Kick-off: standard-size digital servo with metal gears

Our customers build radio-controlled cars, boats, aircraft and small robots. They want a fast servo that drops into the standard opening and doesn't strip its teeth when a wheel or rudder is knocked. We plan 30,000 a year.

What it must do, at 6 V:
- Stall torque 0.8 N·m; working torque 0.27 N·m, which is 1.35 kg on the usual 20 mm horn arm.
- 60° in 0.07 s.
- 180° of commanded travel. A wrong command or a knock must not drive it more than 10° past either end.
- No more than 1.5° of free play at the horn.

What it must fit:
- Host opening 41 × 20.7 mm. The rail at the output end is fitted last; under it the lead's exit may stand out 5 mm. Servos stand side by side, so nothing may be wider than the opening.
- At most 30 mm deep below the top of the mounting rails, and 20 mm high above it, output included.
- Four rubber mounting grommets with 4 mm necks, 9.1 mm apart across the case and 48 to 49.4 mm along it, depending on the host.
- Standard 25-tooth horns for a 5.9 mm spline, held by an M3 screw.
- Receiver header with three 0.64 mm pins at 2.54 mm pitch: ground, supply, signal, with supply in the middle. It gives 4.8 to 6 V and 3 A at most. The receiver can be 230 mm away.

Mass: 65 g at most, lead included.

It is mounted inside the hull, body or fuselage. Users do open servos to change worn gears, so an ordinary screwdriver must be enough to get at them.

Cost: 9 euros ex works, packed. The market for this class is crowded, and a better servo at 14 euros would not sell in these numbers.

Please come back with a layout, the load cases and a view on where the cost sits.

## Design

Heights are in mm above the base; y runs along the case from its centre toward the output.

**What 0.8 N·m does inside a 20 mm wide box**

1. **Load cases.** At stall a 20 mm horn pushes with 0.8 / 0.02 = 40 N. An output wheel of 8 mm pitch radius sees 0.8 / 0.008 = 100 N on its teeth. A stop at 5.8 mm radius takes 0.8 / 0.0058 = 138 N. The working load is a third of these.

**Motor and ratio**

2. **An iron-core brushed motor, 17 × 18 mm.** A coreless motor would reverse faster, but the 9 euros rule it out. This one runs at about 14,200 rpm in the train and stalls at 10.4 mN·m behind its bridge.

3. **98.7:1 in four meshes.** 14,200 / 98.7 = 144 rpm, or 60° in 0.07 s. With 0.94 per mesh, 10.4 mN·m × 98.7 × 0.78 = 0.80 N·m. If the 0.94 holds, the torque is just reached, the speed only once the motor is running. From rest, an armature of about 9 × 10⁻⁸ kg·m² adds 9 × 10⁻⁸ × 1,487 rad/s / 0.0104 N·m = 0.013 s, so 60° takes about 0.08 s.
   - Three meshes would need 4.6:1 each. On a 13-tooth pinion that is a 60-tooth wheel, 18.6 mm over the tips even at module 0.3. The opening less two 1.2 mm walls leaves 18.3 mm.
   - An 11-tooth pinion would shrink the wheel, but leaves only 0.38 mm of metal round a 2 mm pin.

**Folding the train into 41 mm**

4. **Two pins carry three compound gears.** The centres are 8.85, 9.6, 9.6 and 11.4 mm. In one line they would put the output 39.5 mm from the motor, and the wheels would overrun the case. Folded back on two pins, that distance is 20.25 mm.
   - Gears 1 and 3 share the centre pin at y = −1.3. Gear 2 turns on the outer pin at y = −10.9.
   - The outer pin lies only 0.75 mm from the motor's axis, so it can't reach the deck. It stands in a moulded tower that bridges the motor pinion, and gear 2 is shaped like a hat to cover the tower.

5. **Teeth.** The meshes are 11:48 and 14:50 at module 0.3, then 13:35 and 17:40 at module 0.4, where the forces are. The three smallest pinions have positive profile shift against undercut. Backlash in the last mesh is 0.05 mm, 0.36° at the horn. Less would risk binding, because the moulded seats may each lie anywhere in a 0.12 mm zone.

6. **Gear metals.** Wheels 2 and 3 and the pinions of all three compound gears are 42CrMo4, cut as sold at 30 HRC. I estimate 590 MPa on wheel 3's flanks at working torque, against 760 MPa that this steel bears for good. That saves hardening and grinding. Wheel 1 sees 6 N and is brass, like the motor pinion.

7. **Each compound gear is a pinion pressed into a wheel.** A hob can't cut a small pinion right up to a larger wheel in one piece. The pinion is turned down at one end to a stub, 0.035 mm over the wheel's reamed hole, and then hobbed from end to end.

**Output shaft, stops and sensing**

8. **Wheel, shaft and spline are one piece of 7075-T6.** The weakest section is the 5.1 mm neck round the 3 mm thread: 16 × 800 × 5.1 / (π × (5.1⁴ − 3⁴)) = 35 MPa in torsion, against some 290 at yield. Steel isn't needed there, and would weigh 2.8 times as much.

9. **Two 6 × 10 × 2.5 ball bearings, 9.3 mm apart.** The worst load is on the lower one: 75 N from the teeth plus 19 N from the horn, against a static rating of 218 N. Plain bushes would be cheaper, but with tooth and horn force together, (106 + 40) N × 0.15 × 3 mm = 66 N·mm of friction takes 8% of a torque that has no margin.
   - The upper bearing is pressed into the lid. The lower one sits in a skirt under the wheel and runs on a hollow post of the deck. Both inner rings slide on, so the lid lifts off.

10. **Hard stops at 97° either side of neutral.** A 2 mm spring pin in the output wheel meets two lugs in the lid. A buttress behind each lug lies in line with the 138 N.

11. **A potentiometer under the output.** Its shaft comes up through the post into a nylon key in the output gear. Its 220° cover the 194° between stops. A magnetic encoder wouldn't wear, but costs more. The rotor floats 0.4 mm each way, twice the output's end play, so the bearings take a pull on the horn.

**A case that opens from both sides**

12. **Three mouldings in PA6-GF30.** The middle case has a 2 mm deck, with gears above and motor, potentiometer and board below. With two mouldings, a separate plate would have to carry pins and motor. All three leave the mould without slides, which serves the cost.
    - Two 1.5 mm dowels beside the last mesh set the lid on the deck. One enters a hole, the other a slot, for unequal shrinkage.
    - Four 2 × 32 mm screws run from the base through cover and middle case, reach 5.6 mm into the lid and form their thread there.
    - The mounting tabs are 2.5 mm thick. Their holes are 4.1 mm wide and 4.8 mm long, to take both ends of the 48 to 49.4 mm range.

**Board and lead**

13. **One 1 mm board lies under the motor,** whose tags are soldered straight into it. The controller chops the current at the header's 3 A, and cuts it to 0.8 A after 2 s of stall to spare the winding.

14. **The lead is a 22 AWG ribbon that reaches 264 mm from the case, plug included.** It leaves through a rubber grommet in the lower seam. The notch is 0.3 mm lower than the grommet, so the case grips the lead. The potentiometer's three wires are 38 mm long and fold into a loop, so the board can lie beside the case for soldering.

**Making**

- Case mouldings and key: injection moulded. Draft is 0.6° on the case walls.
- Wheels and pinions: turned, reamed, hobbed.
- Output gear: turned, pocket and serrations milled, wheel hobbed.
- Motor pinion: turned, drilled, hobbed. Three pin bushes: turned, knurled, reamed, in brass.
- Grommet: compression moulded EPDM. Label: die-cut PET film.
- Board: two copper layers, assembled in panels.
- Bought: motor, potentiometer, bearings, needle rollers as gear pins, spring pin, screws, lead and plug.

**Assembly**

1. Press one bush into the deck. Press the pinion onto the motor, put it in from below and fasten it with two M1.6 screws from above.
2. Screw in the potentiometer from below.
3. Solder lead and potentiometer wires to the board beside the case. Put in grommet and board, then solder the motor's tags.
4. Set both pins, then gear 1 and gear 2.
5. With the potentiometer at neutral, lower the output gear with its pin, key and lower bearing. Add gear 3, which overlaps the output wheel from above.
6. Grease, and close the lid with its bearing and two bushes.
7. Fit the bottom cover and the four screws, test, and stick on the label.

For service, the same four screws free the lid, and the gears lift out.

**Check against the brief**

- Stall torque 0.8 N·m: not shown, as the calculation has no margin and 0.94 per mesh is a guess; to be tested. If it falls short, motor or gears must lose less to friction, as a winding with more torque per ampere, or a higher ratio, would cost speed.
- 60° in 0.07 s: reached at running speed with no margin, missed from rest at about 0.08 s; to be tested. Before release of the model below, which still has the iron-core motor, the buyer must say whether 0.07 s may count at running speed, or whether a coreless motor is worth a higher price. That motor must also run a little faster at the same torque, as full speed alone takes 0.0695 s.
- Working torque 0.27 N·m: 590 against 760 MPa on wheel 3, an estimate; life to be tested. The softer output teeth carry more, 0.27 / 0.008 = 34 N, and their flanks must be worked out before release.
- Travel 180°: met. The stops at ±97° leave 3° of the 10° for give. They are laid out for the stall torque, but the armature at full speed brings 0.1 J, on average 0.1 / 0.052 = 1.9 N·m over those 3°. Pin, lugs and teeth must be worked out for that; a knock against them is to be tested.
- Teeth that survive knocks: to be tested.
- Play 1.5°: the teeth give about 0.7°, and with bores and bearings I estimate 1.3°. Seats 0.06 mm too far apart add 0.5°: missed at worst, with 1.8°. Their zones or the plays must shrink; to be tested.
- Opening: met. The body is 40.5 × 20.2 mm at its widest, for 41 × 20.7 mm, and the grommet stands 4.3 mm out, of the 5 mm allowed.
- Depth and height: met, 27.1 mm of 30 below the tabs' underside and 16.7 mm of 20 above it, which leaves 3.3 mm for the grommets' flanges under the tabs.
- Mounting pattern, horn, M3 screw and header: met, with holes for 47.9 to 49.5 mm, 25 teeth on 5.9 mm, 5 mm of thread, and three sockets at 2.54 mm, supply in the middle.
- Supply: the 3 A limit is set in the controller; to be tested. Lead reach: met, 264 mm for 230 mm.
- Mass: met, 55.6 g of 65 g.
- Access with a screwdriver: met, four cross-recess screws.
- Cost: not costed. The iron-core motor, unhardened gears, needle-roller pins and slide-free moulds serve it. I expect the largest shares in the motor, the assembled board and the eight hobbed pieces; these and the packing need quotes at 30,000 a year against the 9 euros before moulds are ordered.

Still open: there is no slip clutch, so a hard knock goes through the teeth. The buyer must say how hard, and the teeth be worked out for it; if they fail, the train needs a clutch.

Trade-offs I accept: at stall, wheel 3's flanks see about 1,000 MPa, which they bear only for short spells. Nothing is sealed, so water can enter at the spline and seams. The aluminium output teeth run against steel, and their wear needs a test. There is no brake: without power the horn can be turned.

design.py (build123d, millimetres) builds the pieces and their assembly, and ends with product, the parts list, where each made piece names the folder of its shop programs. Its other words: bodies: what moves as one, the first standing still; joins: how the copies of a body hold; joints: a tree, each at 0 in the pose drawn; couples: gears, screws, belts and cables; cables: drawn only; order: each copy with the way it comes from, and how far; show: about six seconds of the product at work; yearly: how many are made in a year; spec: the ratings, loads, sizes and flows of such a product; drives: what moves each axis; tools: tool points with their payload; tolerances: datums, sizes and fits that matter, by piece. Part 1 of 2:

FILE: design.py
"""Standard-size digital servo with metal gears. Z runs up the output shaft, Y along the case toward the output and the lead."""

import math
from collections import namedtuple

from build123d import *


# ---- Case, outside
LENGTH, WIDTH, CORNER_R = 40.5, 20.2, 0.5  # at the lower seam; the standard servo's cut-out is 41 x 20.7
DRAFT, STEP_DRAFT = 0.6, 1.0
BASE_INSET, BEVEL_TOP = 1.3, 3.4
LOW_SEAM, TOP_SEAM, SHOULDER, SHOULDER_R = 5.5, 27.0, 36.0, 0.3
HUMP_D, HUMP_TOP, BULGE_D, EDGE_R, BLEND_R = 19.5, 38.0, 12.0, 0.15, 0.4
PLINTH_W, PLINTH_L, PLINTH_Y, PLINTH_TOP, NOSE_D = 17.6, 13.0, -8.2, 38.5, 4.7
BOSS_D, BOSS_TOP, STEP_D, STEP_TOP, SHAFT_HOLE_D = 13.3, 39.3, 11.4, 39.6, 6.2
LABEL_W, LABEL_L, LABEL_R, LABEL_T, LABEL_GAP = 16.2, 10.4, 0.6, 0.15, 0.1
TAB_SPAN, TAB_T, TAB_R = 55.8, 2.5, 2.0  # flush with the lid's sides and lower edge
MOUNT_PITCH = (9.1, 48.7)  # oblong for the standard servo's patterns of 48 to 49.4 mm
MOUNT_D, MOUNT_L, MOUNT_SLOT = 4.1, 4.8, 2.3
RIB_T, RIB_H, RIB_END = 1.2, 1.7, 26.8
SCREW_PITCH = (14.8, 35.0)
RECESS_X, RECESS_Y, RECESS_R, RECESS_H = 4.9, 15.0, 2.0, 1.3
LEAD_Z = 4.6

# ---- Case, inside
WALL, LIP_INSET, LIP_H, LIP_PLAY, LIP_LEAD_IN, REVEAL = 1.2, 0.6, 0.7, 0.15, 0.2, 0.1
DOWEL_X, DOWEL_Y, DOWEL_D, DOWEL_H, DOWEL_PAD_R = 7.9, 3.5, 1.5, 2.0, 1.55  # two dowels beside the last mesh set the lid on the deck until the screws clamp it
DOWEL_PLAY, DOWEL_SLOT, DOWEL_CORE_X = 0.08, 0.3, 7.6  # one hole is a slot, for unequal shrinkage; the pads are cored against sink
DECK_LOW, DECK_TOP, RIM_WALL, COVER_RIM, WHEEL_CLEAR, ROOT_R = 22.6, 24.6, 1.5, 1.3, 0.2, 0.3
CORNER_PAD_R, COLUMN_R, CRADLE_COLUMN_R, COVER_POST_R = 1.8, 2.1, 2.9, 1.9
SCREW_HOLE_D, PILOT_D, PILOT_DEPTH, LEAD_IN = 2.2, 1.7, 7.0, 0.3
CRADLE_LOW, CRADLE_OFFSET, INNER_RIB_T, CAN_CLEAR = 12.0, 4.6, 1.1, 0.25
TOWER_D, TOWER_TOP, TOWER_BORE_D, TOWER_ROOF, TOWER_CLEAR, SHUT_OFF = 7.0, 30.2, 5.0, 26.8, 0.2, 3.0
POST_FOOT_D, POST_BORE_D = 7.0, 3.3
BUSH_BOSS_D, BUSH_PROUD = 5.4, 0.2
STOP_LUG_Y, STOP_LUG_T, STOP_LUG_X, STOP_LUG_LOW = 1.7, 1.4, 4.8, 33.0
BUTTRESS_X, BUTTRESS_L = 5.5, 4.4  # behind each lug, in line with the stop pin's 140 N at stall
HOLD_RIB_X, HOLD_RIB_Y, BOARD_PLAY = 7.3, 6.0, 0.15

# ---- Gear train, 98.7 : 1 in four meshes
Teeth = namedtuple("Teeth", "count module shift thinning")  # the thinnings of a pair add up to its backlash; wheels 1 and 2 are also cut deeper, for room at the tips
MOTOR_PINION, WHEEL_1 = Teeth(11, 0.3, 0.35, 0.02), Teeth(48, 0.3, -0.42, 0.045)
PINION_1, WHEEL_2 = Teeth(14, 0.3, 0.3, 0.03), Teeth(50, 0.3, -0.4, 0.03)
PINION_2, WHEEL_3 = Teeth(13, 0.4, 0.3, 0.03), Teeth(35, 0.4, -0.3, 0.03)
PINION_3, OUTPUT_WHEEL = Teeth(17, 0.4, 0, 0.03), Teeth(40, 0.4, 0, 0.02)
PRESSURE_ANGLE, END_PLAY, EDGE_BREAK = 20, 0.1, 0.1
SEAT_POSITION, RUN_OUT = 0.12, 0.02  # zones of the shafts' seats and the wheels' holes; with its play, the closest mesh binds 0.09 inside its centres
WHEEL_1_Z, WHEEL_1_T = 25.2, 1.0
WHEEL_2_Z, WHEEL_2_T = 26.8, 1.5
WHEEL_3_Z, WHEEL_3_T = 33.0, 2.5
HAT_D, HAT_BORE_D, HAT_H, HAT_WEB = 9.6, 7.8, 5.8, 2.0
MOTOR_PINION_Z, MOTOR_PINION_L = 24.3, 2.2
PINION_1_L, PINION_2_L, PINION_3_L = 3.5, 5.5, 7.1
SEAT_1_D, SEAT_2_D, SEAT_3_D = 4.0, 5.0, 6.5  # the wheels' reamed holes
STUB_PRESS, SEAT_CHAMFER = 0.035, 0.15  # each pinion's teeth, turned down to a stub, are a press fit in its wheel, js7 in H7
PIN_D, CENTRE_PIN_L, OUTER_PIN_L, OUTER_PIN_Z = 2.0, 13.8, 9.8, 27.5  # DIN 5402 needle rollers
PIN_BORE_D, BUSH_BORE_D, TOWER_PRESS = 2.025, 2.01, 0.02  # a pinion's bore closes by up to 0.015 in its wheel; the outer pin is tight in the tower
BUSH_D, BUSH_L, BUSH_PRESS, DECK_BUSH_Z, LID_BUSH_Z = 3.5, 1.6, 0.03, 23.4, 35.9

# ---- Output
OUTPUT_Y, SPLINE_TIP, TRAVEL = 10.1, 43.8, 90
SPLINE_TEETH, SPLINE_D, SPLINE_ROOT_D, SPLINE_L, SPLINE_CHAMFER = 25, 5.9, 5.25, 4.3, 0.5  # standard 25T servo horn: V serrations of 90 degrees
HORN_SCREW_D, HORN_SCREW_PITCH, HORN_THREAD_L, HORN_CORE_D, HORN_HOLE_L, HORN_SINK = 3.0, 0.5, 5.0, 2.5, 7.0, 0.25  # M3 horn screw
OUTPUT_WHEEL_Z, OUTPUT_WHEEL_T, HUB_D, HUB_TOP, COLLAR_D, NECK_D, NECK_L = 28.8, 3.8, 7.6, 35.3, 7.0, 5.1, 1.1
OUTPUT_Z, SKIRT_D = 26.7, 12.0  # a skirt under the wheel holds the lower bearing
Bearing = namedtuple("Bearing", "bore outer width")
BEARING = Bearing(6, 10, 2.5)  # MR106 above and below, static rating 218 N against 95 N at stall on a 20 mm horn
UPPER_PRESS, LOWER_PRESS = 0.06, 0.01  # of the outer rings in their seats
JOURNAL_PLAY, POST_PLAY, OUTPUT_PLAY = 0.01, 0.01, 0.2  # the inner rings slide on, so that the lid lifts off; the last is end play
UPPER_BEARING_Z, RING_RELIEF, RELIEF_D = 36.0, 0.2, 8.6
STOP_PIN_R, STOP_PIN_Z, STOP_PIN_L = 5.8, 29.9, 5.0  # meets the lid's lugs 97 degrees either side of neutral
STOP_PIN_D, STOP_PIN_WALL, STOP_PIN_SLIT = 2.0, 0.4, 0.2  # ISO 8752 spring pin in a drilled hole
STOP_PIN_PRESS = 0.06  # the pin is 0.35 over when free, and closes in its hole
KEY_D, KEY_FLAT, KEY_CORNER_R, KEY_POCKET_L, KEY_L = 5.2, 1.8, 1.4, 2.6, 2.2
KEY_PRESS, KEY_PLAY, KEY_RIB_R, KEY_RIB_PITCH, KEY_CRUSH = 0.01, 0.03, 0.4, 1.8, 0.045  # crush ribs inside and out take up all play
KEY_GRIP = 0.035  # the inner ribs are a thumb's push on the potentiometer's shaft

# ---- Motor, potentiometer, board and screws
MOTOR_D, MOTOR_L, MOTOR_SHAFT_D, MOTOR_PILOT_D, MOTOR_PILOT_H, MOTOR_PLAY = 17.0, 18.0, 1.5, 6.0, 0.8, 0.05
MOTOR_PILOT_PLAY, KNURL_D, KNURL_RIDGES, KNURL_W, KNURL_L = 0.02, 1.58, 4, 0.1, 1.8  # the shaft's knurl cuts its own keyways in the pinion
VOLTS, STALL_AMPS, LIMIT_AMPS = 6, 3.3, 3
MOTOR_CAN_T, MOTOR_FACE_T, MOTOR_CAP_T, MOTOR_AIR_GAP = 0.7, 2.4, 1.6, 0.2
ARMATURE_D, ARMATURE_L, ARMATURE_TOP, COMMUTATOR_D, COMMUTATOR_L = 11.6, 10.0, 3.2, 3.5, 2.8
MOTOR_CAP_BOSS_D, MOTOR_CAP_BOSS_H, MOTOR_TAG_PITCH, MOTOR_TAG_D, MOTOR_TAG_L = 5.0, 0.5, 10.0, 1.0, 2.3
MOTOR_SCREW_PITCH, MOTOR_SCREW_SEAT, MOTOR_SCREW_HOLE_D, MOTOR_SCREW_SINK_D, MOTOR_THREAD_L = 11.0, 24.0, 1.8, 3.5, 2.2
POT_W, POT_L, POT_H, POT_Z, POT_EAR_T, POT_EAR_W, POT_SCREW_PITCH, POT_BOSS_D = 9.2, 10.0, 4.2, 18.2, 0.8, 3.8, 13.2, 3.8
POT_BUSH_D, POT_BUSH_H, POT_SHAFT_D, POT_FLAT, POT_ROTOR_D, POT_ROTOR_T, POT_FLAT_L = 4.4, 2.6, 3.0, 0.7, 7.6, 1.6, 2.4
POT_FLOAT = 0.4  # of its rotor, each way: twice the output's end play, so that the bearings take a pull or push on the horn
POT_LUG_PITCH, POT_LUG_Y, POT_LUG_W, POT_LUG_T, POT_LUG_L = 2.4, 4.2, 1.0, 0.3, 2.0
BOARD_W, BOARD_START, BOARD_END, BOARD_T, BOARD_Z, BOARD_NOTCH, BOARD_R = 16.8, -18.2, 17.6, 1.0, 2.9, 2.15, 0.8
TAG_HOLE_D, LEAD_HOLE_D, LEAD_PAD_PITCH, LEAD_PAD_Y, POT_HOLE_D, POT_PAD_Y = 1.3, 1.0, 2.0, 15.6, 0.7, 13.1
Screw = namedtuple("Screw", "d length head_d head_h pitch")
CASE_SCREW, POT_SCREW, MOTOR_SCREW = Screw(2, 32, 3.5, 1.25, 0.6), Screw(2, 6, 3.5, 1.25, 0.6), Screw(1.6, 3, 3.2, 1.3, 0.35)
CASE_THREAD_L = 12

# ---- Lead
WIRE_D, WIRE_PITCH = 1.35, 1.36
POT_WIRE_D, LOOP_R, LOOP_TOP, LOOP_Y = 0.7, 2.2, 16.8, (3.0, 12.6)  # 38 mm long, folded in a service loop over the capacitor
GROMMET_W, GROMMET_H, GROMMET_R, GROMMET_OUT = 5.8, 3.0, 0.5, 4.3
GROMMET_FLANGE_W, GROMMET_FLANGE_H, GROMMET_FLANGE_T, GROMMET_SLOT = 7.2, 4.0, 1.0, (4.1, 1.36)
NOTCH_H = 2.7  # squeezes the grommet's rubber by 18% onto the ribbon
PLUG_W, PLUG_L, PLUG_H, PLUG_KEY, PLUG_PITCH = 7.9, 14.0, 2.7, 0.6, 2.54  # JR receiver plug for 0.64 mm square pins
CONTACT_W, CONTACT_L, SOCKET_W = 1.7, 11.0, 0.7
# 265 mm with the plug, coiled on the floor: a straight's length, or a bend's radius and angle to the left
LEAD_RUN = [20, (7, 90), 35, (10.4, -180), 12, (9.7, -180), 12, (9, -180), 12, (8.3, -180), 12, (5, -180), 2.5]
LEAD_TWIST = ((13, 31), (232, 248))

ON_FLOOR = (Align.CENTER, Align.CENTER, Align.MIN)
HANGING = (Align.CENTER, Align.CENTER, Align.MAX)


def centres(pinion, wheel):
    return pinion.module * (pinion.count + wheel.count) / 2


def tip_d(teeth):
    return teeth.module * (teeth.count + 2 + 2 * teeth.shift)


def root_d(teeth):
    return teeth.module * (teeth.count - 2.5 + 2 * teeth.shift)


def lean(height, draft=DRAFT):
    return height * math.tan(math.radians(draft))


def half_size(z):
    """Half the case's width and length at a height; it is widest at the lower seam."""
    taper = lean(z - LOW_SEAM)
    return WIDTH / 2 - taper, LENGTH / 2 - taper


CENTRE_Y = OUTPUT_Y - centres(PINION_3, OUTPUT_WHEEL)
OUTER_Y = CENTRE_Y - centres(PINION_2, WHEEL_3)
MOTOR_Y = CENTRE_Y - centres(MOTOR_PINION, WHEEL_1)
TAB_LOW = TOP_SEAM + REVEAL
TAB_TOP = TAB_LOW + TAB_T
TOP_JOINT, LOW_JOINT = TOP_SEAM + LIP_H, LOW_SEAM + LIP_H  # where the mouldings seat on each other
LID_ROOF, HUMP_ROOF = SHOULDER - WALL, HUMP_TOP - WALL
PINION_1_Z = DECK_BUSH_Z + BUSH_L + END_PLAY
PINION_2_Z = TOWER_TOP + END_PLAY
PINION_3_Z = PINION_1_Z + PINION_1_L + END_PLAY
STUB_1_L = WHEEL_1_Z + WHEEL_1_T - PINION_1_Z
STUB_2_L = WHEEL_2_Z + HAT_H - PINION_2_Z
STUB_3_L = PINION_3_Z + PINION_3_L - WHEEL_3_Z
KEY_Z = OUTPUT_Z + BEARING.width + RING_RELIEF
OUTPUT_L, COLLAR_TOP = SPLINE_TIP - OUTPUT_Z, UPPER_BEARING_Z - OUTPUT_PLAY
LEDGE_TOP = BOARD_Z - BOARD_PLAY
END_WALL_Y = half_size(LOW_SEAM)[1]


def level(z):
    return Plane.XY.offset(z)


def case_outline(z, inset=0.0):
    x, y = half_size(z)
    with BuildSketch() as outline:
        RectangleRounded(2 * (x - inset), 2 * (y - inset), CORNER_R)
    return outline.sketch


def corner_pads(reach, radius):
    """Four blocks that stand `reach` inward of the case screws and run out through the corners."""
    size = 4 * reach
    with BuildSketch() as pads:
        with GridLocations(SCREW_PITCH[0] + size - 2 * reach, SCREW_PITCH[1] + size - 2 * reach, 2, 2):
            RectangleRounded(size, size, radius)
    return pads.sketch


def dowel_pads(radius):
    """Two blocks that stand round the dowels and run out through the side walls."""
    with BuildSketch() as pads:
        with Locations((DOWEL_X, DOWEL_Y)):
            SlotCenterPoint((radius, 0), (0, 0), 2 * radius)
        mirror(about=Plane.YZ)
    return pads.sketch


def screw_slots(width):
    """Beside the motor there is no room for a wall round the case screws: their holes open toward it."""
    screw = Vector(SCREW_PITCH[0] / 2, -SCREW_PITCH[1] / 2)
    with BuildSketch() as slots:
        SlotCenterPoint(screw + (Vector(0, MOTOR_Y) - screw) / 4, screw, width)
        mirror(about=Plane.YZ)
    return slots.sketch


def room(mouth, floor, pad_r, pads=4, wall=WALL):
    """The drafted hollow between the walls and the screw pads; with two pads, only the lead end has them."""
    with BuildPart() as hollow:
        for z in (mouth, floor):
            closing = lean(abs(z - mouth))
            with BuildSketch(level(z)):
                add(case_outline(mouth, wall + closing))
                add(corner_pads(pad_r + closing, pad_r + closing).faces().sort_by(Axis.Y)[-pads:], mode=Mode.SUBTRACT)
        loft(ruled=True)
        rim = hollow.faces().sort_by_distance((0, 0, mouth))[0].edges()
        fillet(hollow.edges() - rim, ROOT_R)
    return hollow.part


def tooth_outline(teeth, outside=None):
    """Involute teeth, the first centred on +X; `outside` cuts them off at that diameter."""
    angle = math.radians(PRESSURE_ANGLE)
    pitch_r = teeth.module * teeth.count / 2
    base_r = pitch_r * math.cos(angle)
    low, high = root_d(teeth) / 2, (outside or tip_d(teeth)) / 2
    thickness = teeth.module * (math.pi / 2 + 2 * teeth.shift * math.tan(angle)) - teeth.thinning

    def flank(r, side, turn):
        roll = math.acos(min(base_r / r, 1))
        a = turn + side * (thickness / (2 * pitch_r) + math.tan(angle) - angle - math.tan(roll) + roll)
        return r * math.cos(a), r * math.sin(a)

    radii, step = (low, (low + high) / 2, high), 2 * math.pi / teeth.count
    with BuildSketch() as outline:
        with BuildLine():
            for k in range(teeth.count):
                rise, fall = [flank(r, -1, k * step) for r in radii], [flank(r, 1, k * step) for r in radii]
                ThreePointArc(*rise)
                RadiusArc(rise[-1], fall[-1], -high)
                ThreePointArc(*reversed(fall))
                RadiusArc(fall[0], flank(low, -1, (k + 1) * step), -low)
        make_face()
    return outline.sketch


def tooth_gaps(teeth):
    """What the hob takes out of a blank."""
    with BuildSketch() as gaps:
        Circle(tip_d(teeth))
        add(tooth_outline(teeth, tip_d(teeth) + teeth.module / 30), mode=Mode.SUBTRACT)
    return gaps.sketch


def half_section(points):
    """A turned piece's outline, as (diameter, z), ready to revolve about Z."""
    with BuildSketch(Plane.XZ) as section:
        Polygon(*[(d / 2, z) for d, z in points], align=None)
    return section.sketch


def d_shape(d, flat, corner_r=0.0):
    with BuildSketch() as shape:
        Circle(d / 2)
        with Locations((0, flat)):
            Rectangle(d, d, align=(Align.CENTER, Align.MIN), mode=Mode.SUBTRACT)
        if corner_r:
            fillet(shape.vertices().group_by(Axis.Y)[-1], corner_r)
    return shape.sketch


def make_top_case():
    foot, plinth_start = SHOULDER - SHOULDER_R, PLINTH_Y - PLINTH_L / 2

    # Mounting tabs
    with BuildPart() as tabs:
        with BuildSketch(level(TAB_LOW)):
            RectangleRounded(2 * half_size(TAB_LOW)[0], TAB_SPAN, TAB_R)
        extrude(amount=TAB_T, taper=DRAFT)
        fillet(tabs.edges().group_by(Axis.Z)[-1], EDGE_R)
        with BuildSketch(level(TAB_LOW)):
            with GridLocations(*MOUNT_PITCH, 2, 2):
                SlotOverall(MOUNT_L, MOUNT_D, rotation=90)
            with GridLocations(MOUNT_PITCH[0], TAB_SPAN, 2, 2):
                Rectangle(MOUNT_SLOT, MOUNT_L)
        extrude(amount=TAB_T, mode=Mode.SUBTRACT)

    with BuildPart() as lid:
        with BuildSketch(level(TAB_LOW)):
            add(case_outline(TAB_LOW))
        extrude(amount=SHOULDER - TAB_LOW, taper=DRAFT)
        fillet(lid.edges().group_by(Axis.Z)[-1], SHOULDER_R)

        # Hump over the gears, label plinth and bearing boss
        with BuildSketch(level(foot)) as hump:
            with Locations((0, OUTPUT_Y)):
                Circle(HUMP_D / 2)
            with Locations((0, OUTER_Y)):
                Circle(BULGE_D / 2)
            with Locations((0, OUTER_Y)):
                Rectangle(PLINTH_W, OUTPUT_Y - OUTER_Y, align=(Align.CENTER, Align.MIN))
            fillet(hump.vertices().filter_by_position(Axis.Y, CENTRE_Y, OUTPUT_Y), TAB_R)
        extrude(amount=HUMP_TOP - foot, taper=STEP_DRAFT)
        fillet(lid.edges().group_by(Axis.Z)[-1], EDGE_R)
        with BuildSketch(level(foot)) as plinth:
            with Locations((0, PLINTH_Y)):
                Rectangle(PLINTH_W, PLINTH_L)
            with Locations((0, CENTRE_Y)):
                Circle(NOSE_D / 2)
            fillet(plinth.vertices().filter_by_position(Axis.Y, -LENGTH, CENTRE_Y - EDGE_R), BLEND_R)
        extrude(amount=PLINTH_TOP - foot, taper=STEP_DRAFT)
        fillet(lid.edges().group_by(Axis.Z)[-1], EDGE_R)
        with BuildSketch(level(PLINTH_TOP)):
            with Locations((0, PLINTH_Y)):
                RectangleRounded(LABEL_W + 2 * LABEL_GAP, LABEL_L + 2 * LABEL_GAP, LABEL_R + LABEL_GAP)
        extrude(amount=-LABEL_T, mode=Mode.SUBTRACT)
        for d, low, top in ((BOSS_D, HUMP_TOP, BOSS_TOP), (STEP_D, BOSS_TOP, STEP_TOP)):
            with BuildSketch(level(low)):
                with Locations((0, OUTPUT_Y)):
                    Circle(d / 2)
            extrude(amount=top - low, taper=STEP_DRAFT)
            fillet(lid.edges().group_by(Axis.Z)[-1], EDGE_R)

        outside = lid.part

        # The tabs, each with a round-backed rib
        add(tabs.part)
        slope = RIB_H / (RIB_END - LENGTH / 2)
        with BuildSketch(Plane.XZ.offset(-RIB_END)):
            with Locations((0, TAB_TOP)):
                SlotOverall(TAB_T - EDGE_BREAK, RIB_T, rotation=90, align=(Align.MAX, Align.CENTER))
        run = RIB_END - LENGTH / 2 + WALL / 2
        rib = extrude(amount=math.hypot(run, run * slope), dir=(0, -1, slope))
        mirror(rib, Plane.XZ)

        # Gear chamber and the rebate for the middle case's lip
        with BuildSketch(level(TOP_JOINT)):
            add(case_outline(TOP_JOINT, LIP_INSET))
        extrude(amount=-LIP_H, taper=-STEP_DRAFT, mode=Mode.SUBTRACT)
        add(room(TOP_JOINT, LID_ROOF, CORNER_PAD_R), mode=Mode.SUBTRACT)
        with BuildSketch(level(LID_ROOF - 2 * ROOT_R)):
            with Locations((0, OUTPUT_Y)):
                Circle(HUMP_D / 2 - WALL - END_PLAY)
            with Locations((0, OUTER_Y)):
                Circle(BULGE_D / 2 - WALL)
            with Locations((0, plinth_start + WALL)):
                Rectangle(PLINTH_W - 2 * WALL, OUTPUT_Y - plinth_start - WALL, align=(Align.CENTER, Align.MIN))
        extrude(amount=HUMP_ROOF - LID_ROOF + 2 * ROOT_R, taper=STEP_DRAFT, mode=Mode.SUBTRACT)

        # Pads with a hole and a slot for the dowels
        pads = extrude(level(HUMP_ROOF) * dowel_pads(DOWEL_PAD_R + lean(HUMP_ROOF - TOP_JOINT)), TOP_JOINT - HUMP_ROOF, taper=DRAFT, mode=Mode.PRIVATE)
        add(pads & outside)
        with BuildSketch(level(TOP_JOINT)):
            with Locations((DOWEL_X, DOWEL_Y)):
                Circle((DOWEL_D + DOWEL_PLAY) / 2)
            with Locations((-DOWEL_X, DOWEL_Y)):
                SlotCenterToCenter(DOWEL_SLOT, DOWEL_D + DOWEL_PLAY)
        extrude(amount=PILOT_DEPTH, taper=DRAFT, mode=Mode.SUBTRACT)

        # Stop lugs, bearing pocket, bush seats and the screws' pilot holes
        with BuildSketch(level(HUMP_ROOF)):
            with Locations((STOP_LUG_X, OUTPUT_Y - STOP_LUG_Y)):
                Rectangle(half_size(SHOULDER)[0] - WALL - STOP_LUG_X + EDGE_R, STOP_LUG_T, align=(Align.MIN, Align.MAX))
            with Locations((BUTTRESS_X, OUTPUT_Y - STOP_LUG_Y)):
                Rectangle(INNER_RIB_T, BUTTRESS_L, align=(Align.MIN, Align.MAX))
            mirror(about=Plane.YZ)
        extrude(amount=STOP_LUG_LOW - HUMP_ROOF, taper=DRAFT)
        with Locations((0, OUTPUT_Y, UPPER_BEARING_Z)):
            Cylinder(BEARING.outer / 2 + WALL, WALL, align=ON_FLOOR)
            pocket = BEARING.width
            Cylinder((BEARING.outer - UPPER_PRESS) / 2, pocket, align=ON_FLOOR, mode=Mode.SUBTRACT)
            Cylinder(RELIEF_D / 2, pocket + RING_RELIEF, align=ON_FLOOR, mode=Mode.SUBTRACT)
            Cylinder(SHAFT_HOLE_D / 2, STEP_TOP - UPPER_BEARING_Z, align=ON_FLOOR, mode=Mode.SUBTRACT)
            Cone(BEARING.outer / 2 + LEAD_IN, BEARING.outer / 2 - LEAD_IN, 2 * LEAD_IN, align=ON_FLOOR, mode=Mode.SUBTRACT)
        with Locations((0, CENTRE_Y, LID_BUSH_Z + BUSH_PROUD), (0, OUTER_Y, LID_BUSH_Z + BUSH_PROUD)):
            Cylinder(BUSH_BOSS_D / 2, WALL, align=ON_FLOOR)
            Cylinder((BUSH_D - BUSH_PRESS) / 2, BUSH_L - BUSH_PROUD, align=ON_FLOOR, mode=Mode.SUBTRACT)
        with Locations((0, 0, TOP_JOINT)), GridLocations(*SCREW_PITCH, 2, 2):
            Cone(PILOT_D / 2 + lean(PILOT_DEPTH / 2), PILOT_D / 2 - lean(PILOT_DEPTH / 2), PILOT_DEPTH, align=ON_FLOOR, mode=Mode.SUBTRACT)
            Cone(SCREW_HOLE_D / 2, PILOT_D / 2, LEAD_IN, align=ON_FLOOR, mode=Mode.SUBTRACT)
    return lid.part


def make_middle_case():
    with BuildPart() as body:
        with BuildSketch(level(LOW_SEAM + REVEAL)):
            add(case_outline(LOW_SEAM + REVEAL))
        extrude(amount=TOP_SEAM - LOW_SEAM - REVEAL, taper=DRAFT)

        # Lip, gear deck with its dowels, and the room under it
        with BuildSketch(level(TOP_SEAM)):
            add(case_outline(TOP_SEAM, LIP_INSET + LIP_PLAY))
        extrude(amount=LIP_H, taper=STEP_DRAFT)
        chamfer(body.edges().group_by(Axis.Z)[-1], LIP_LEAD_IN)
        outside = body.part
        add(room(TOP_JOINT, DECK_TOP, COLUMN_R, wall=RIM_WALL), mode=Mode.SUBTRACT)
        with Locations((0, OUTER_Y, WHEEL_2_Z - WHEEL_CLEAR - END_PLAY)):
            Cylinder(tip_d(WHEEL_2) / 2 + WHEEL_CLEAR, WHEEL_2_T, align=ON_FLOOR, mode=Mode.SUBTRACT)
        pads = extrude(level(DECK_TOP) * dowel_pads(DOWEL_PAD_R), TOP_JOINT - DECK_TOP, taper=DRAFT, mode=Mode.PRIVATE)
        add(pads & outside)
        with Locations((0, DOWEL_Y, TOP_JOINT)), GridLocations(2 * DOWEL_X, 0, 2, 1):
            Cone(DOWEL_D / 2, DOWEL_D / 2 - lean(DOWEL_H), DOWEL_H, align=ON_FLOOR)
        chamfer(body.edges().group_by(Axis.Z)[-1], LEAD_IN)
        with BuildSketch(level(LOW_JOINT)):
            add(case_outline(LOW_JOINT, LIP_INSET))
        extrude(amount=-LIP_H, taper=-STEP_DRAFT, mode=Mode.SUBTRACT)
        with Locations((0, END_WALL_Y - LIP_INSET / 2, LOW_JOINT)):  # a tongue in the rebate bears on the grommet
            Box(GROMMET_W - 2 * LIP_PLAY, WALL - LIP_INSET / 2, LIP_H / 2, align=(Align.CENTER, Align.MAX, Align.MAX))
        add(room(LOW_JOINT, DECK_LOW, COLUMN_R, pads=2), mode=Mode.SUBTRACT)
        with Locations((0, DOWEL_Y, DECK_LOW)), GridLocations(2 * DOWEL_CORE_X, 0, 2, 1):
            cored = TOP_JOINT - WALL - DECK_LOW
            Cone(DOWEL_D / 2, DOWEL_D / 2 - lean(cored), cored, align=ON_FLOOR, mode=Mode.SUBTRACT)
        with Locations((0, END_WALL_Y, LEAD_Z)):
            Box(GROMMET_W, 3 * WALL, NOTCH_H, mode=Mode.SUBTRACT)

        # Motor cradle: a cross rib, a curved wall and two screw columns, hollowed to the can
        span, pocket_r = 2 * half_size(DECK_LOW)[0] - WALL, MOTOR_D / 2 + MOTOR_PLAY
        with BuildSketch(level(DECK_LOW)):
            with Locations((0, MOTOR_Y)):
                Circle(pocket_r + WALL + lean(DECK_LOW - CRADLE_LOW))
            with Locations((0, MOTOR_Y + CRADLE_OFFSET)):
                Rectangle(LENGTH, LENGTH, align=(Align.CENTER, Align.MAX), mode=Mode.SUBTRACT)
                Rectangle(span, INNER_RIB_T, align=(Align.CENTER, Align.MIN))
        extrude(amount=CRADLE_LOW - DECK_LOW, taper=DRAFT)
        depth = DECK_LOW - LOW_JOINT
        with BuildSketch(level(DECK_LOW)):
            add(corner_pads(CRADLE_COLUMN_R, CRADLE_COLUMN_R).faces().sort_by(Axis.Y)[:2])
            add(case_outline(DECK_LOW, LIP_INSET), mode=Mode.INTERSECT)
        extrude(amount=-depth, taper=DRAFT)
        with Locations((0, MOTOR_Y, DECK_LOW)):
            Cone(pocket_r + lean(depth), pocket_r, depth, align=HANGING, mode=Mode.SUBTRACT)
        with BuildSketch(level(LOW_JOINT)):
            add(screw_slots(SCREW_HOLE_D + 2 * lean(depth) + END_PLAY))
        extrude(amount=depth, taper=DRAFT, mode=Mode.SUBTRACT)

        # Ribs that stiffen the sides and hold the board down, and the potentiometer's bosses
        # Below the joint each rib steps back, to pass inside the cover's rim
        for inset, low in ((WALL - lean(depth) - EDGE_R, LOW_JOINT), (COVER_RIM + LIP_PLAY - lean(depth), BOARD_Z + BOARD_T + BOARD_PLAY)):
            with BuildSketch(level(DECK_LOW)):
                with Locations((HOLD_RIB_X, HOLD_RIB_Y)):
                    Rectangle(half_size(LOW_JOINT)[0] - inset - HOLD_RIB_X, WALL, align=(Align.MIN, Align.CENTER))
                mirror(about=Plane.YZ)
            extrude(amount=low - DECK_LOW, taper=DRAFT)
        with BuildSketch(level(DECK_LOW)):
            with Locations((POT_SCREW_PITCH / 2, OUTPUT_Y)):
                Circle(POT_BOSS_D / 2)
                Rectangle((span - POT_SCREW_PITCH) / 2, POT_BOSS_D, align=(Align.MIN, Align.CENTER))
            mirror(about=Plane.YZ)
        extrude(amount=POT_Z + POT_EAR_T - DECK_LOW, taper=DRAFT)
        with Locations((0, OUTPUT_Y, POT_Z + POT_EAR_T)), GridLocations(POT_SCREW_PITCH, 0, 2, 1):
            through = DECK_TOP - POT_Z - POT_EAR_T
            Cone(PILOT_D / 2 + lean(through / 2), PILOT_D / 2 - lean(through / 2), through, align=ON_FLOOR, mode=Mode.SUBTRACT)
            Cone(SCREW_HOLE_D / 2, PILOT_D / 2, LEAD_IN, align=ON_FLOOR, mode=Mode.SUBTRACT)

        # Tower for the outer pin, open toward gear 1, over the motor pinion
        with BuildSketch(level(DECK_TOP)):
            with Locations((0, OUTER_Y)):
                Circle(TOWER_D / 2)
            with Locations((0, CENTRE_Y)):
                Circle(tip_d(WHEEL_1) / 2 + TOWER_CLEAR, mode=Mode.SUBTRACT)
        extrude(amount=TOWER_TOP - DECK_TOP, taper=DRAFT)
        with Locations((0, MOTOR_Y, DECK_LOW)):
            Cylinder((MOTOR_PILOT_D + MOTOR_PILOT_PLAY) / 2, MOTOR_PILOT_H + END_PLAY, align=ON_FLOOR, mode=Mode.SUBTRACT)
            Cone(TOWER_BORE_D / 2, TOWER_BORE_D / 2 - lean(TOWER_ROOF - DECK_LOW, SHUT_OFF), TOWER_ROOF - DECK_LOW, align=ON_FLOOR, mode=Mode.SUBTRACT)
        with Locations((0, OUTER_Y, OUTER_PIN_Z)):
            Cylinder((PIN_D - TOWER_PRESS) / 2, TOWER_TOP - OUTER_PIN_Z, align=ON_FLOOR, mode=Mode.SUBTRACT)
        with Locations((0, MOTOR_Y, DECK_TOP)), GridLocations(MOTOR_SCREW_PITCH, 0, 2, 1):
            CounterBoreHole(MOTOR_SCREW_HOLE_D / 2, MOTOR_SCREW_SINK_D / 2, DECK_TOP - MOTOR_SCREW_SEAT, DECK_TOP - DECK_LOW)

        # Seat of the centre bush, and the hollow post for the lower bearing
        with Locations((0, CENTRE_Y, DECK_BUSH_Z)):
            Cylinder(BUSH_BOSS_D / 2, BUSH_L - BUSH_PROUD, align=ON_FLOOR)
            Cylinder((BUSH_D - BUSH_PRESS) / 2, BUSH_L, align=ON_FLOOR, mode=Mode.SUBTRACT)
        with Locations((0, OUTPUT_Y, DECK_TOP)):
            foot_h, post_top = OUTPUT_Z - DECK_TOP, OUTPUT_Z + BEARING.width - END_PLAY
            Cone(POST_FOOT_D / 2, POST_FOOT_D / 2 - lean(foot_h), foot_h, align=ON_FLOOR)
            Cylinder((BEARING.bore - POST_PLAY) / 2, post_top - DECK_TOP, align=ON_FLOOR)
        chamfer(body.faces().sort_by_distance((0, OUTPUT_Y, post_top))[0].edges(), LEAD_IN)
        with Locations((0, OUTPUT_Y, DECK_LOW)):
            Cylinder((POT_BUSH_D + MOTOR_PLAY) / 2, POT_BUSH_H, align=ON_FLOOR, mode=Mode.SUBTRACT)
            Cone(POST_BORE_D / 2 + lean(KEY_Z - DECK_LOW), POST_BORE_D / 2, KEY_Z - DECK_LOW, align=ON_FLOOR, mode=Mode.SUBTRACT)

        # Case screw holes, cored from both ends
        with Locations((0, 0, DECK_LOW)), GridLocations(*SCREW_PITCH, 2, 2):
            Cone(SCREW_HOLE_D / 2, SCREW_HOLE_D / 2 + lean(TOP_JOINT - DECK_LOW), TOP_JOINT - DECK_LOW, align=ON_FLOOR, mode=Mode.SUBTRACT)
        with Locations((0, SCREW_PITCH[1] / 2, DECK_LOW)), GridLocations(SCREW_PITCH[0], 0, 2, 1):
            Cone(SCREW_HOLE_D / 2 + lean(depth), SCREW_HOLE_D / 2, depth, align=HANGING, mode=Mode.SUBTRACT)
    return body.part


def make_bottom_cover():
    with BuildPart() as cover:
        with BuildSketch():
            add(case_outline(LOW_SEAM, BASE_INSET))
        with BuildSketch(level(BEVEL_TOP)):
            add(case_outline(LOW_SEAM, lean(LOW_SEAM - BEVEL_TOP)))
        with BuildSketch(level(LOW_SEAM)):
            add(case_outline(LOW_SEAM))
        loft(ruled=True)

        # Lip, hollow, and the ledges under the board
        with BuildSketch(level(LOW_SEAM)):
            add(case_outline(LOW_SEAM, LIP_INSET + LIP_PLAY))
        extrude(amount=LIP_H, taper=STEP_DRAFT)
        chamfer(cover.edges().group_by(Axis.Z)[-1], LIP_LEAD_IN)
        with BuildSketch(level(WALL)):
            add(case_outline(LOW_JOINT, WALL + BASE_INSET / 2))
        with BuildSketch(level(LEDGE_TOP)):
            add(case_outline(LOW_JOINT, COVER_RIM + lean(LOW_JOINT - LEDGE_TOP)))
        with BuildSketch(level(LOW_JOINT)):
            add(case_outline(LOW_JOINT, COVER_RIM))
        loft(ruled=True, mode=Mode.SUBTRACT)
        x, y = (half - BASE_INSET for half in half_size(LOW_SEAM))
        with BuildSketch(level(WALL)):
            add(corner_pads(SCREW_PITCH[0] / 2 - RECESS_X + WALL, RECESS_R + WALL))
            with Locations((0, HOLD_RIB_Y)), GridLocations(2 * x, 0, 2, 1):
                Rectangle(2 * (x - HOLD_RIB_X), WALL)
            add(case_outline(LOW_JOINT, WALL), mode=Mode.INTERSECT)
        extrude(amount=LEDGE_TOP - WALL)

        # Posts that carry the screws' pull up to the middle case's columns
        with BuildSketch(level(LEDGE_TOP)):
            add(corner_pads(COVER_POST_R, COVER_POST_R))
            add(case_outline(LOW_SEAM, LIP_INSET + LIP_PLAY + LEAD_IN), mode=Mode.INTERSECT)
            with Locations((0, MOTOR_Y)):
                Circle(MOTOR_D / 2 + CAN_CLEAR, mode=Mode.SUBTRACT)
            add(screw_slots(SCREW_HOLE_D + END_PLAY), mode=Mode.SUBTRACT)
        extrude(amount=LOW_JOINT - LEDGE_TOP)

        # Corner recesses for the screw heads, and the notch for the grommet
        with BuildSketch():
            with GridLocations(2 * RECESS_X + WIDTH / 2, 2 * RECESS_Y + WIDTH / 2, 2, 2):
                RectangleRounded(WIDTH / 2, WIDTH / 2, RECESS_R)
        extrude(amount=RECESS_H, taper=STEP_DRAFT, mode=Mode.SUBTRACT)
        with GridLocations(*SCREW_PITCH, 2, 2):
            Cylinder(SCREW_HOLE_D / 2, LOW_JOINT, align=ON_FLOOR, mode=Mode.SUBTRACT)
        with Locations((0, END_WALL_Y, LEAD_Z - NOTCH_H / 2)):
            Box(GROMMET_W, 3 * WALL, LOW_JOINT, align=ON_FLOOR, mode=Mode.SUBTRACT)
    return cover.part


def make_label():
    with BuildPart() as label:
        with BuildSketch():
            RectangleRounded(LABEL_W, LABEL_L, LABEL_R)
        extrude(amount=LABEL_T)
    return label.part


def make_grommet():
    """Its origin lies on the outer face of the end wall."""
    inner = -COVER_RIM - END_PLAY - GROMMET_FLANGE_T
    with BuildPart() as grommet:
        for start, length, w, h in ((inner, GROMMET_OUT - inner, GROMMET_W, GROMMET_H),
                                    (inner, GROMMET_FLANGE_T, GROMMET_FLANGE_W, GROMMET_H),
                                    (0, GROMMET_FLANGE_T, GROMMET_FLANGE_W, GROMMET_FLANGE_H)):
            with BuildSketch(Plane.XZ.offset(-start)):
                RectangleRounded(w, h, GROMMET_R)
            extrude(amount=-length)
        with BuildSketch(Plane.XZ):
            SlotOverall(*GROMMET_SLOT)
        extrude(amount=GROMMET_OUT, both=True, mode=Mode.SUBTRACT)
    return grommet.part


def make_output_gear():
    """Wheel, shaft and spline in one; its origin is the lower end of the skirt."""
    wheel_d, seat_d, journal_d, c = tip_d(OUTPUT_WHEEL), BEARING.outer - LOWER_PRESS, BEARING.bore - JOURNAL_PLAY, EDGE_BREAK
    hub, collar, spline, pocket = HUB_TOP - OUTPUT_Z, COLLAR_TOP - OUTPUT_Z, OUTPUT_L - SPLINE_L, KEY_Z - OUTPUT_Z
    skirt, wheel_top = OUTPUT_WHEEL_Z - OUTPUT_Z, OUTPUT_WHEEL_Z + OUTPUT_WHEEL_T - OUTPUT_Z
    thread_end, hole_end = OUTPUT_L - HORN_THREAD_L, OUTPUT_L - HORN_HOLE_L
    with BuildPart() as gear:
        revolve(half_section([
            (0, pocket), (RELIEF_D, pocket), (RELIEF_D, BEARING.width), (seat_d, BEARING.width),
            (seat_d, LEAD_IN), (seat_d + 2 * LEAD_IN, 0), (SKIRT_D, 0), (SKIRT_D, skirt),
            (wheel_d, skirt), (wheel_d, wheel_top - 2 * c), (wheel_d - 4 * c, wheel_top),
            (HUB_D, wheel_top), (HUB_D, hub), (COLLAR_D, hub), (COLLAR_D, collar), (journal_d, collar),
            (journal_d, spline - NECK_L), (NECK_D, spline - NECK_L), (NECK_D, spline), (SPLINE_D, spline),
            (SPLINE_D, OUTPUT_L - SPLINE_CHAMFER), (SPLINE_D - 2 * SPLINE_CHAMFER, OUTPUT_L),
            (HORN_SCREW_D + 2 * HORN_SINK, OUTPUT_L), (HORN_SCREW_D, OUTPUT_L - HORN_SINK), (HORN_SCREW_D, thread_end),
            (HORN_CORE_D, thread_end), (HORN_CORE_D, hole_end), (0, hole_end - 0.3 * HORN_CORE_D)]), Axis.Z)
        extrude(level(skirt) * tooth_gaps(OUTPUT_WHEEL), OUTPUT_WHEEL_T, mode=Mode.SUBTRACT)
        with BuildSketch(level(spline)):
            depth = (SPLINE_D - SPLINE_ROOT_D) / 2
            with PolarLocations(SPLINE_ROOT_D / 2, SPLINE_TEETH):
                Polygon((0, 0), (depth, -depth), (depth, depth), align=None)
        extrude(amount=SPLINE_L, mode=Mode.SUBTRACT)
        extrude(level(pocket) * d_shape(KEY_D, KEY_FLAT, KEY_CORNER_R), KEY_POCKET_L, mode=Mode.SUBTRACT)
        with Locations((0, STOP_PIN_R, STOP_PIN_Z - OUTPUT_Z)):
            Cylinder(STOP_PIN_D / 2, OUTPUT_WHEEL_T, align=ON_FLOOR, mode=Mode.SUBTRACT)
    return gear.part


def flat_wheel(teeth, thickness, seat_d):
    """Its pinion enters from +Z."""
    with BuildPart() as wheel:
        extrude(tooth_outline(teeth), thickness)
        with Locations((0, 0, thickness)):
            CounterSinkHole(seat_d / 2, seat_d / 2 + SEAT_CHAMFER, counter_sink_angle=90)
    return wheel.part


def make_wheel_1():
    return flat_wheel(WHEEL_1, WHEEL_1_T, SEAT_1_D)


def make_wheel_2():
    """Hat-shaped, to cover the pin tower."""
    with BuildPart() as wheel:
        revolve(half_section([(HAT_BORE_D, 0), (tip_d(WHEEL_2), 0), (tip_d(WHEEL_2), WHEEL_2_T), (HAT_D, WHEEL_2_T),
                              (HAT_D, HAT_H - LEAD_IN), (HAT_D - 2 * LEAD_IN, HAT_H), (SEAT_2_D + 2 * SEAT_CHAMFER, HAT_H),
                              (SEAT_2_D, HAT_H - SEAT_CHAMFER), (SEAT_2_D, HAT_H - HAT_WEB), (HAT_BORE_D, HAT_H - HAT_WEB)]), Axis.Z)
        extrude(tooth_gaps(WHEEL_2), WHEEL_2_T, mode=Mode.SUBTRACT)
    return wheel.part


def make_wheel_3():
    return flat_wheel(WHEEL_3, WHEEL_3_T, SEAT_3_D)


def stub_pinion(teeth, length, seat_d, stub_l):
    """Its origin is the end of the stub, whose shoulder stops on the wheel."""
    c, bore, stub_d = EDGE_BREAK, PIN_BORE_D, seat_d + STUB_PRESS
    with BuildPart() as pinion:
        revolve(half_section([(bore, 2 * c), (bore + 4 * c, 0), (stub_d - 3 * c, 0), (stub_d, LEAD_IN), (stub_d, stub_l),
                              (tip_d(teeth), stub_l), (tip_d(teeth), length - c), (tip_d(teeth) - 2 * c, length),
                              (bore + 4 * c, length), (bore, length - 2 * c)]), Axis.Z)
        extrude(tooth_gaps(teeth), length, mode=Mode.SUBTRACT)
    return pinion.part


def make_pinion_1():
    return stub_pinion(PINION_1, PINION_1_L, SEAT_1_D, STUB_1_L)


def make_pinion_2():
    return stub_pinion(PINION_2, PINION_2_L, SEAT_2_D, STUB_2_L)


def make_pinion_3():
    return stub_pinion(PINION_3, PINION_3_L, SEAT_3_D, STUB_3_L)


def make_motor_pinion():
    with BuildPart() as pinion:
        Cylinder(tip_d(MOTOR_PINION) / 2, MOTOR_PINION_L, align=ON_FLOOR)
        chamfer(pinion.edges().group_by(Axis.Z)[-1], EDGE_BREAK)
        extrude(tooth_gaps(MOTOR_PINION), MOTOR_PINION_L, mode=Mode.SUBTRACT)
        Hole(MOTOR_SHAFT_D / 2)
    return pinion.part


def make_pin_bush():
    # Alike at both ends; its outside is knurled, and drawn plain
    with BuildPart() as bush:
        Cylinder(BUSH_D / 2, BUSH_L, align=ON_FLOOR)
        Cylinder(BUSH_BORE_D / 2, BUSH_L, align=ON_FLOOR, mode=Mode.SUBTRACT)
        chamfer(bush.edges().filter_by(GeomType.CIRCLE), 2 * EDGE_BREAK)
    return bush.part


def make_pot_key():
    with BuildPart() as key:
        extrude(d_shape(KEY_D + 2 * KEY_PRESS, KEY_FLAT + KEY_PRESS, KEY_CORNER_R + KEY_PRESS), KEY_L)
        chamfer(key.edges().group_by(Axis.Z)[-1], LEAD_IN)
        extrude(d_shape(POT_SHAFT_D + 2 * KEY_PLAY, POT_FLAT + KEY_PLAY), KEY_L, mode=Mode.SUBTRACT)
        chamfer(key.faces().sort_by(Axis.Z)[0].inner_wires()[0].edges(), LEAD_IN)
        outer, inner = KEY_RIB_R - KEY_CRUSH, KEY_RIB_R - KEY_GRIP
        for z, r, flat in ((0, KEY_D / 2 - outer, KEY_FLAT - outer), (LEAD_IN, POT_SHAFT_D / 2 + inner, POT_FLAT + inner)):
            with BuildSketch(level(z)):
                with PolarLocations(r, 2, 225, 90, endpoint=True):
                    Circle(KEY_RIB_R)
                with Locations((0, flat)), GridLocations(KEY_RIB_PITCH, 0, 2, 1):
                    Circle(KEY_RIB_R)
            extrude(amount=KEY_L - LEAD_IN)
    return key.part


def board_outline():
    with BuildSketch() as outline:
        with Locations((0, BOARD_START)):
            Rectangle(BOARD_W, BOARD_END - BOARD_START, align=(Align.CENTER, Align.MIN))
        add(corner_pads(BOARD_NOTCH, BOARD_R), mode=Mode.SUBTRACT)
    return outline.sketch


def make_control_board():
    with BuildPart() as board:
        extrude(board_outline(), BOARD_T)
        for y, pitch, count, d in ((MOTOR_Y, MOTOR_TAG_PITCH, 2, TAG_HOLE_D), (LEAD_PAD_Y, LEAD_PAD_PITCH, 3, LEAD_HOLE_D),
                                   (POT_PAD_Y, POT_LUG_PITCH, 3, POT_HOLE_D)):
            with Locations((0, y)), GridLocations(pitch, 0, count, 1):
                Hole(d / 2)
    return board.part

# ---- Bought parts

def make_motor():
    """Can, ring magnet and brush cap; its origin is the mounting face."""
    bore, inside = MOTOR_SHAFT_D + 0.02, MOTOR_D - 2 * MOTOR_CAN_T
    magnet_bore, magnet_end = ARMATURE_D + 2 * MOTOR_AIR_GAP, -ARMATURE_TOP - ARMATURE_L
    with BuildPart() as motor:
        revolve(half_section([
            (bore, MOTOR_PILOT_H), (MOTOR_PILOT_D - 2 * LEAD_IN, MOTOR_PILOT_H), (MOTOR_PILOT_D, MOTOR_PILOT_H - LEAD_IN), (MOTOR_PILOT_D, 0),
            (MOTOR_D - 2 * LEAD_IN, 0), (MOTOR_D, -LEAD_IN), (MOTOR_D, -MOTOR_L), (MOTOR_CAP_BOSS_D, -MOTOR_L),
            (MOTOR_CAP_BOSS_D, -MOTOR_L - MOTOR_CAP_BOSS_H), (bore, -MOTOR_L - MOTOR_CAP_BOSS_H), (bore, MOTOR_CAP_T - MOTOR_L),
            (inside, MOTOR_CAP_T - MOTOR_L), (inside, magnet_end), (magnet_bore, magnet_end),
            (magnet_bore, -MOTOR_FACE_T), (bore, -MOTOR_FACE_T)]), Axis.Z)
        with GridLocations(MOTOR_SCREW_PITCH, 0, 2, 1):
            Cylinder(MOTOR_SCREW.d / 2, MOTOR_THREAD_L, align=HANGING, mode=Mode.SUBTRACT)
        with Locations((0, 0, -MOTOR_L)), GridLocations(MOTOR_TAG_PITCH, 0, 2, 1):
            Cylinder(MOTOR_TAG_D / 2, MOTOR_TAG_L, align=HANGING)
    return motor.part


def make_motor_rotor():
    """Knurled shaft, armature and commutator."""
    tip, back = MOTOR_PINION_Z + MOTOR_PINION_L - DECK_LOW, -ARMATURE_TOP - ARMATURE_L
    with BuildPart() as rotor:
        revolve(half_section([(0, tip), (MOTOR_SHAFT_D - 2 * EDGE_BREAK, tip), (MOTOR_SHAFT_D, tip - LEAD_IN), (MOTOR_SHAFT_D, -ARMATURE_TOP),
                              (ARMATURE_D, -ARMATURE_TOP), (ARMATURE_D, back), (COMMUTATOR_D, back), (COMMUTATOR_D, back - COMMUTATOR_L),
                              (MOTOR_SHAFT_D, back - COMMUTATOR_L), (MOTOR_SHAFT_D, -MOTOR_L), (0, -MOTOR_L)]), Axis.Z)
        with BuildSketch(level(tip - MOTOR_PINION_L)):
            with PolarLocations(MOTOR_SHAFT_D / 2, KNURL_RIDGES):
                Rectangle(2 * KNURL_W, KNURL_W)
            Circle(KNURL_D / 2, mode=Mode.INTERSECT)
        extrude(amount=KNURL_L)
    return rotor.part


def make_potentiometer():
    """Its origin is the middle of its back."""
    with BuildPart() as pot:
        with BuildSketch():
            RectangleRounded(POT_W, POT_L, CORNER_R)
        extrude(amount=POT_H)
        with BuildSketch():
            SlotCenterToCenter(POT_SCREW_PITCH, POT_EAR_W)
            with GridLocations(POT_SCREW_PITCH, 0, 2, 1):
                Circle(SCREW_HOLE_D / 2, mode=Mode.SUBTRACT)
        extrude(amount=POT_EAR_T)
        Cylinder(POT_BUSH_D / 2, POT_H + POT_BUSH_H, align=ON_FLOOR)
        chamfer(pot.edges().group_by(Axis.Z)[-1], LEAD_IN)
        with Locations((0, POT_LUG_Y)), GridLocations(POT_LUG_PITCH, 0, 3, 1):
            Box(POT_LUG_W, POT_LUG_T, POT_LUG_L, align=HANGING)
        with Locations((0, 0, POT_H / 2)):
            Cylinder(POT_ROTOR_D / 2 + END_PLAY, POT_ROTOR_T + 2 * POT_FLOAT, mode=Mode.SUBTRACT)
            Cylinder(POT_SHAFT_D / 2 + 0.02, POT_H + POT_BUSH_H, align=ON_FLOOR, mode=Mode.SUBTRACT)
    return pot.part


def make_potentiometer_shaft():
    flat_start = KEY_Z - RING_RELIEF - POT_Z
    with BuildPart() as shaft:
        with Locations((0, 0, POT_H / 2)):
            Cylinder(POT_ROTOR_D / 2, POT_ROTOR_T)
            Cylinder(POT_SHAFT_D / 2, flat_start + POT_FLAT_L - POT_H / 2, align=ON_FLOOR)
        with Locations((0, POT_FLAT, flat_start)):
            Box(POT_SHAFT_D, POT_SHAFT_D, POT_FLAT_L, align=(Align.CENTER, Align.MIN, Align.MIN), mode=Mode.SUBTRACT)
        chamfer(shaft.edges().group_by(Axis.Z)[-1], 2 * EDGE_BREAK)
    return shaft.part


def bearing_ring(size, inner):
    land, c = (size.outer - size.bore) * 0.28, EDGE_BREAK
    with BuildPart() as ring:
        if inner:
            d0, d1 = size.bore, size.bore + land
            revolve(half_section([(d0 + 2 * c, 0), (d1, 0), (d1, size.width), (d0 + 2 * c, size.width), (d0, size.width - c), (d0, c)]), Axis.Z)
        else:
            d0, d1, d2 = size.bore + land + c, size.outer - land, size.outer
            revolve(half_section([(d0, 2 * c), (d1, 2 * c), (d1, 0), (d2 - 2 * c, 0), (d2, c), (d2, size.width - c), (d2 - 2 * c, size.width),
                                  (d1, size.width), (d1, size.width - 2 * c), (d0, size.width - 2 * c)]), Axis.Z)
    return ring.part


def make_upper_bearing_inner():
    return bearing_ring(BEARING, True)


def make_upper_bearing_outer():
    return bearing_ring(BEARING, False)


def make_lower_bearing_inner():
    return bearing_ring(BEARING, True)


def make_lower_bearing_outer():
    return bearing_ring(BEARING, False)


def needle_roller(length):
    with BuildPart() as pin:
        Cylinder(PIN_D / 2, length, align=ON_FLOOR)
        chamfer(pin.edges().filter_by(GeomType.CIRCLE), 2 * EDGE_BREAK)
    return pin.part


def make_centre_pin():
    return needle_roller(CENTRE_PIN_L)


def make_outer_pin():
    return needle_roller(OUTER_PIN_L)


def make_stop_pin():
    with BuildPart() as pin:
        Cylinder((STOP_PIN_D + STOP_PIN_PRESS) / 2, STOP_PIN_L, align=ON_FLOOR)
        chamfer(pin.edges().filter_by(GeomType.CIRCLE), 2 * EDGE_BREAK)
        Cylinder(STOP_PIN_D / 2 - STOP_PIN_WALL, STOP_PIN_L, align=ON_FLOOR, mode=Mode.SUBTRACT)
        Box(STOP_PIN_SLIT, STOP_PIN_D, STOP_PIN_L, align=(Align.CENTER, Align.MIN, Align.MIN), mode=Mode.SUBTRACT)
    return pin.part


def pan_screw(size):
    with BuildPart() as screw:
        Cylinder(size.head_d / 2, size.head_h, align=ON_FLOOR)
        fillet(screw.edges().group_by(Axis.Z)[-1], 0.6 * size.head_h)
        Cylinder(size.d / 2, size.length, align=HANGING)
        chamfer(screw.edges().group_by(Axis.Z)[0], size.d / 8)
        for turn in (0, 90):
            with BuildSketch(Plane.XZ.rotated((0, 0, turn))):
                with Locations((0, size.head_h)):
                    Trapezoid(size.d, 0.8 * size.head_h, 60, rotation=180, align=(Align.CENTER, Align.MIN))
            extrude(amount=size.d / 8, both=True, mode=Mode.SUBTRACT)
    return screw.part


def make_case_screw():
    return pan_screw(CASE_SCREW)


def make_pot_screw():
    return pan_screw(POT_SCREW)


def make_motor_screw():
    return pan_screw(MOTOR_SCREW)


def make_plug():
    """Keyed housing; the wires enter at the origin and the sockets face +Y."""
    with BuildPart() as plug:
        Box(PLUG_W, PLUG_L, PLUG_H, align=(Align.CENTER, Align.MIN, Align.CENTER))
        chamfer(plug.edges().filter_by(Axis.Y).group_by(Axis.Z)[0], PLUG_KEY)
        with GridLocations(PLUG_PITCH, 0, 3, 1):
            Box(CONTACT_W, PLUG_L - WALL, CONTACT_W, align=(Align.CENTER, Align.MIN, Align.CENTER), mode=Mode.SUBTRACT)
            Box(SOCKET_W + LEAD_IN, PLUG_L, SOCKET_W + LEAD_IN, align=(Align.CENTER, Align.MIN, Align.CENTER), mode=Mode.SUBTRACT)
            with Locations((0, PLUG_L / 2)):
                Box(WALL, PLUG_PITCH, PLUG_H, align=ON_FLOOR, mode=Mode.SUBTRACT)
    return plug.part


def make_plug_contact():
    with BuildPart() as contact:
        Box(CONTACT_W, CONTACT_L, CONTACT_W, align=(Align.CENTER, Align.MAX, Align.CENTER))
        Box(SOCKET_W, CONTACT_L / 2, SOCKET_W, align=(Align.CENTER, Align.MAX, Align.CENTER), mode=Mode.SUBTRACT)
    return contact.part


# ---- The lie of the lead

def along_lead(distance):
    """x, y and heading (degrees left of +Y) so far from the end wall."""
    x, y, heading = 0.0, END_WALL_Y, 0.0
    for run in LEAD_RUN:
        a = math.radians(heading)
        if isinstance(run, tuple):
            step, r = min(distance, run[0] * math.radians(abs(run[1]))), math.copysign(*run)
            b = a + step / r
            x, y, heading = x + r * (math.cos(b) - math.cos(a)), y + r * (math.sin(b) - math.sin(a)), math.degrees(b)
        else:
            step = min(distance, run)
            x, y = x - step * math.sin(a), y + step * math.cos(a)
        distance -= step
    return x, y, heading


def wire_point(side, distance):
    """The ribbon leaves flat, turns on edge for the coil, and lies flat again at the plug. side: -1, 0 or 1."""
    rise, fall = (0.5 - 0.5 * math.cos(math.pi * min(max((distance - a) / (b - a), 0), 1)) for a, b in LEAD_TWIST)
    x, y, heading = along_lead(distance)
    roll, a = math.pi / 2 * (rise - fall), math.radians(heading)
    z = LEAD_Z + (1.5 * WIRE_PITCH - LEAD_Z) * rise + (PLUG_H / 2 - 1.5 * WIRE_PITCH) * fall**2
    offset = side * (WIRE_PITCH + (PLUG_PITCH - WIRE_PITCH) * fall**4)
    return Vector(x + offset * math.cos(roll) * math.cos(a), y + offset * math.cos(roll) * math.sin(a), z + offset * math.sin(roll))


LEAD_L = sum(run[0] * math.radians(abs(run[1])) if isinstance(run, tuple) else run for run in LEAD_RUN)
PLUG_AT = Location((*along_lead(LEAD_L)[:2], PLUG_H / 2), (0, 0, along_lead(LEAD_L)[2]))


def lead_wire(side, finish):
    stations = [GROMMET_OUT + k * (LEAD_L - GROMMET_OUT - 2) / 56 for k in range(57)]
    crimp = PLUG_AT * Location((side * PLUG_PITCH, PLUG_L - WALL - CONTACT_L, 0))
    through = [["case", [side * LEAD_PAD_PITCH, LEAD_PAD_Y, LEAD_Z], [-0.55 * side, 1, 0]],
               ["case", [side * WIRE_PITCH, END_WALL_Y - COVER_RIM - GROMMET_FLANGE_T, LEAD_Z], [0, 1, 0]],
               *(["case", list(wire_point(side, s)), list((wire_point(side, s + 0.1) - wire_point(side, s)).normalized())] for s in stations),
               ["case", list(crimp.position), list(crimp.y_axis.direction)]]
    return {"d": WIRE_D, "finish": finish, "through": through}


def pot_wire(side, finish):
    near, far = LOOP_Y
    back = LOOP_TOP - 2 * LOOP_R
    way = [(OUTPUT_Y + POT_LUG_Y, LOOP_TOP, -1, 0), (near, LOOP_TOP, -1, 0), (near - LOOP_R, back + LOOP_R, 0, -1), (near, back, 1, 0),
           (far, back, 1, 0), (far + LOOP_R, back - LOOP_R, 0, -1), (POT_PAD_Y, BOARD_Z + BOARD_T, 0, -1)]
    return {"d": POT_WIRE_D, "finish": finish, "through": [["case", [side * POT_LUG_PITCH, y, z], [0, dy, dz]] for y, z, dy, dz in way]}


def meshing(turn, gear, mate, toward):
    """The angle at which `mate` meshes with `gear`, which stands at `turn`; the mate lies `toward` degrees from it."""
    return toward + 180 + 180 / mate.count - (turn - toward) * gear.count / mate.count


TURN_3 = meshing(0, OUTPUT_WHEEL, PINION_3, -90)
TURN_2 = meshing(TURN_3, WHEEL_3, PINION_2, -90)
TURN_1 = meshing(TURN_2, WHEEL_2, PINION_1, 90)
TURN_MOTOR = meshing(TURN_1, WHEEL_1, MOTOR_PINION, -90)

if __name__ == "__main__":
    bush, case_screw, pot_screw, motor_screw, contact = make_pin_bush(), make_case_screw(), make_pot_screw(), make_motor_screw(), make_plug_contact()
    assembly = Compound(children=[
        Location((0, 0, 0)) * make_middle_case(),  # Middle case-1
        Location((0, 0, 0)) * make_top_case(),  # Top case-1
        Location((0, 0, 0)) * make_bottom_cover(),  # Bottom cover-1
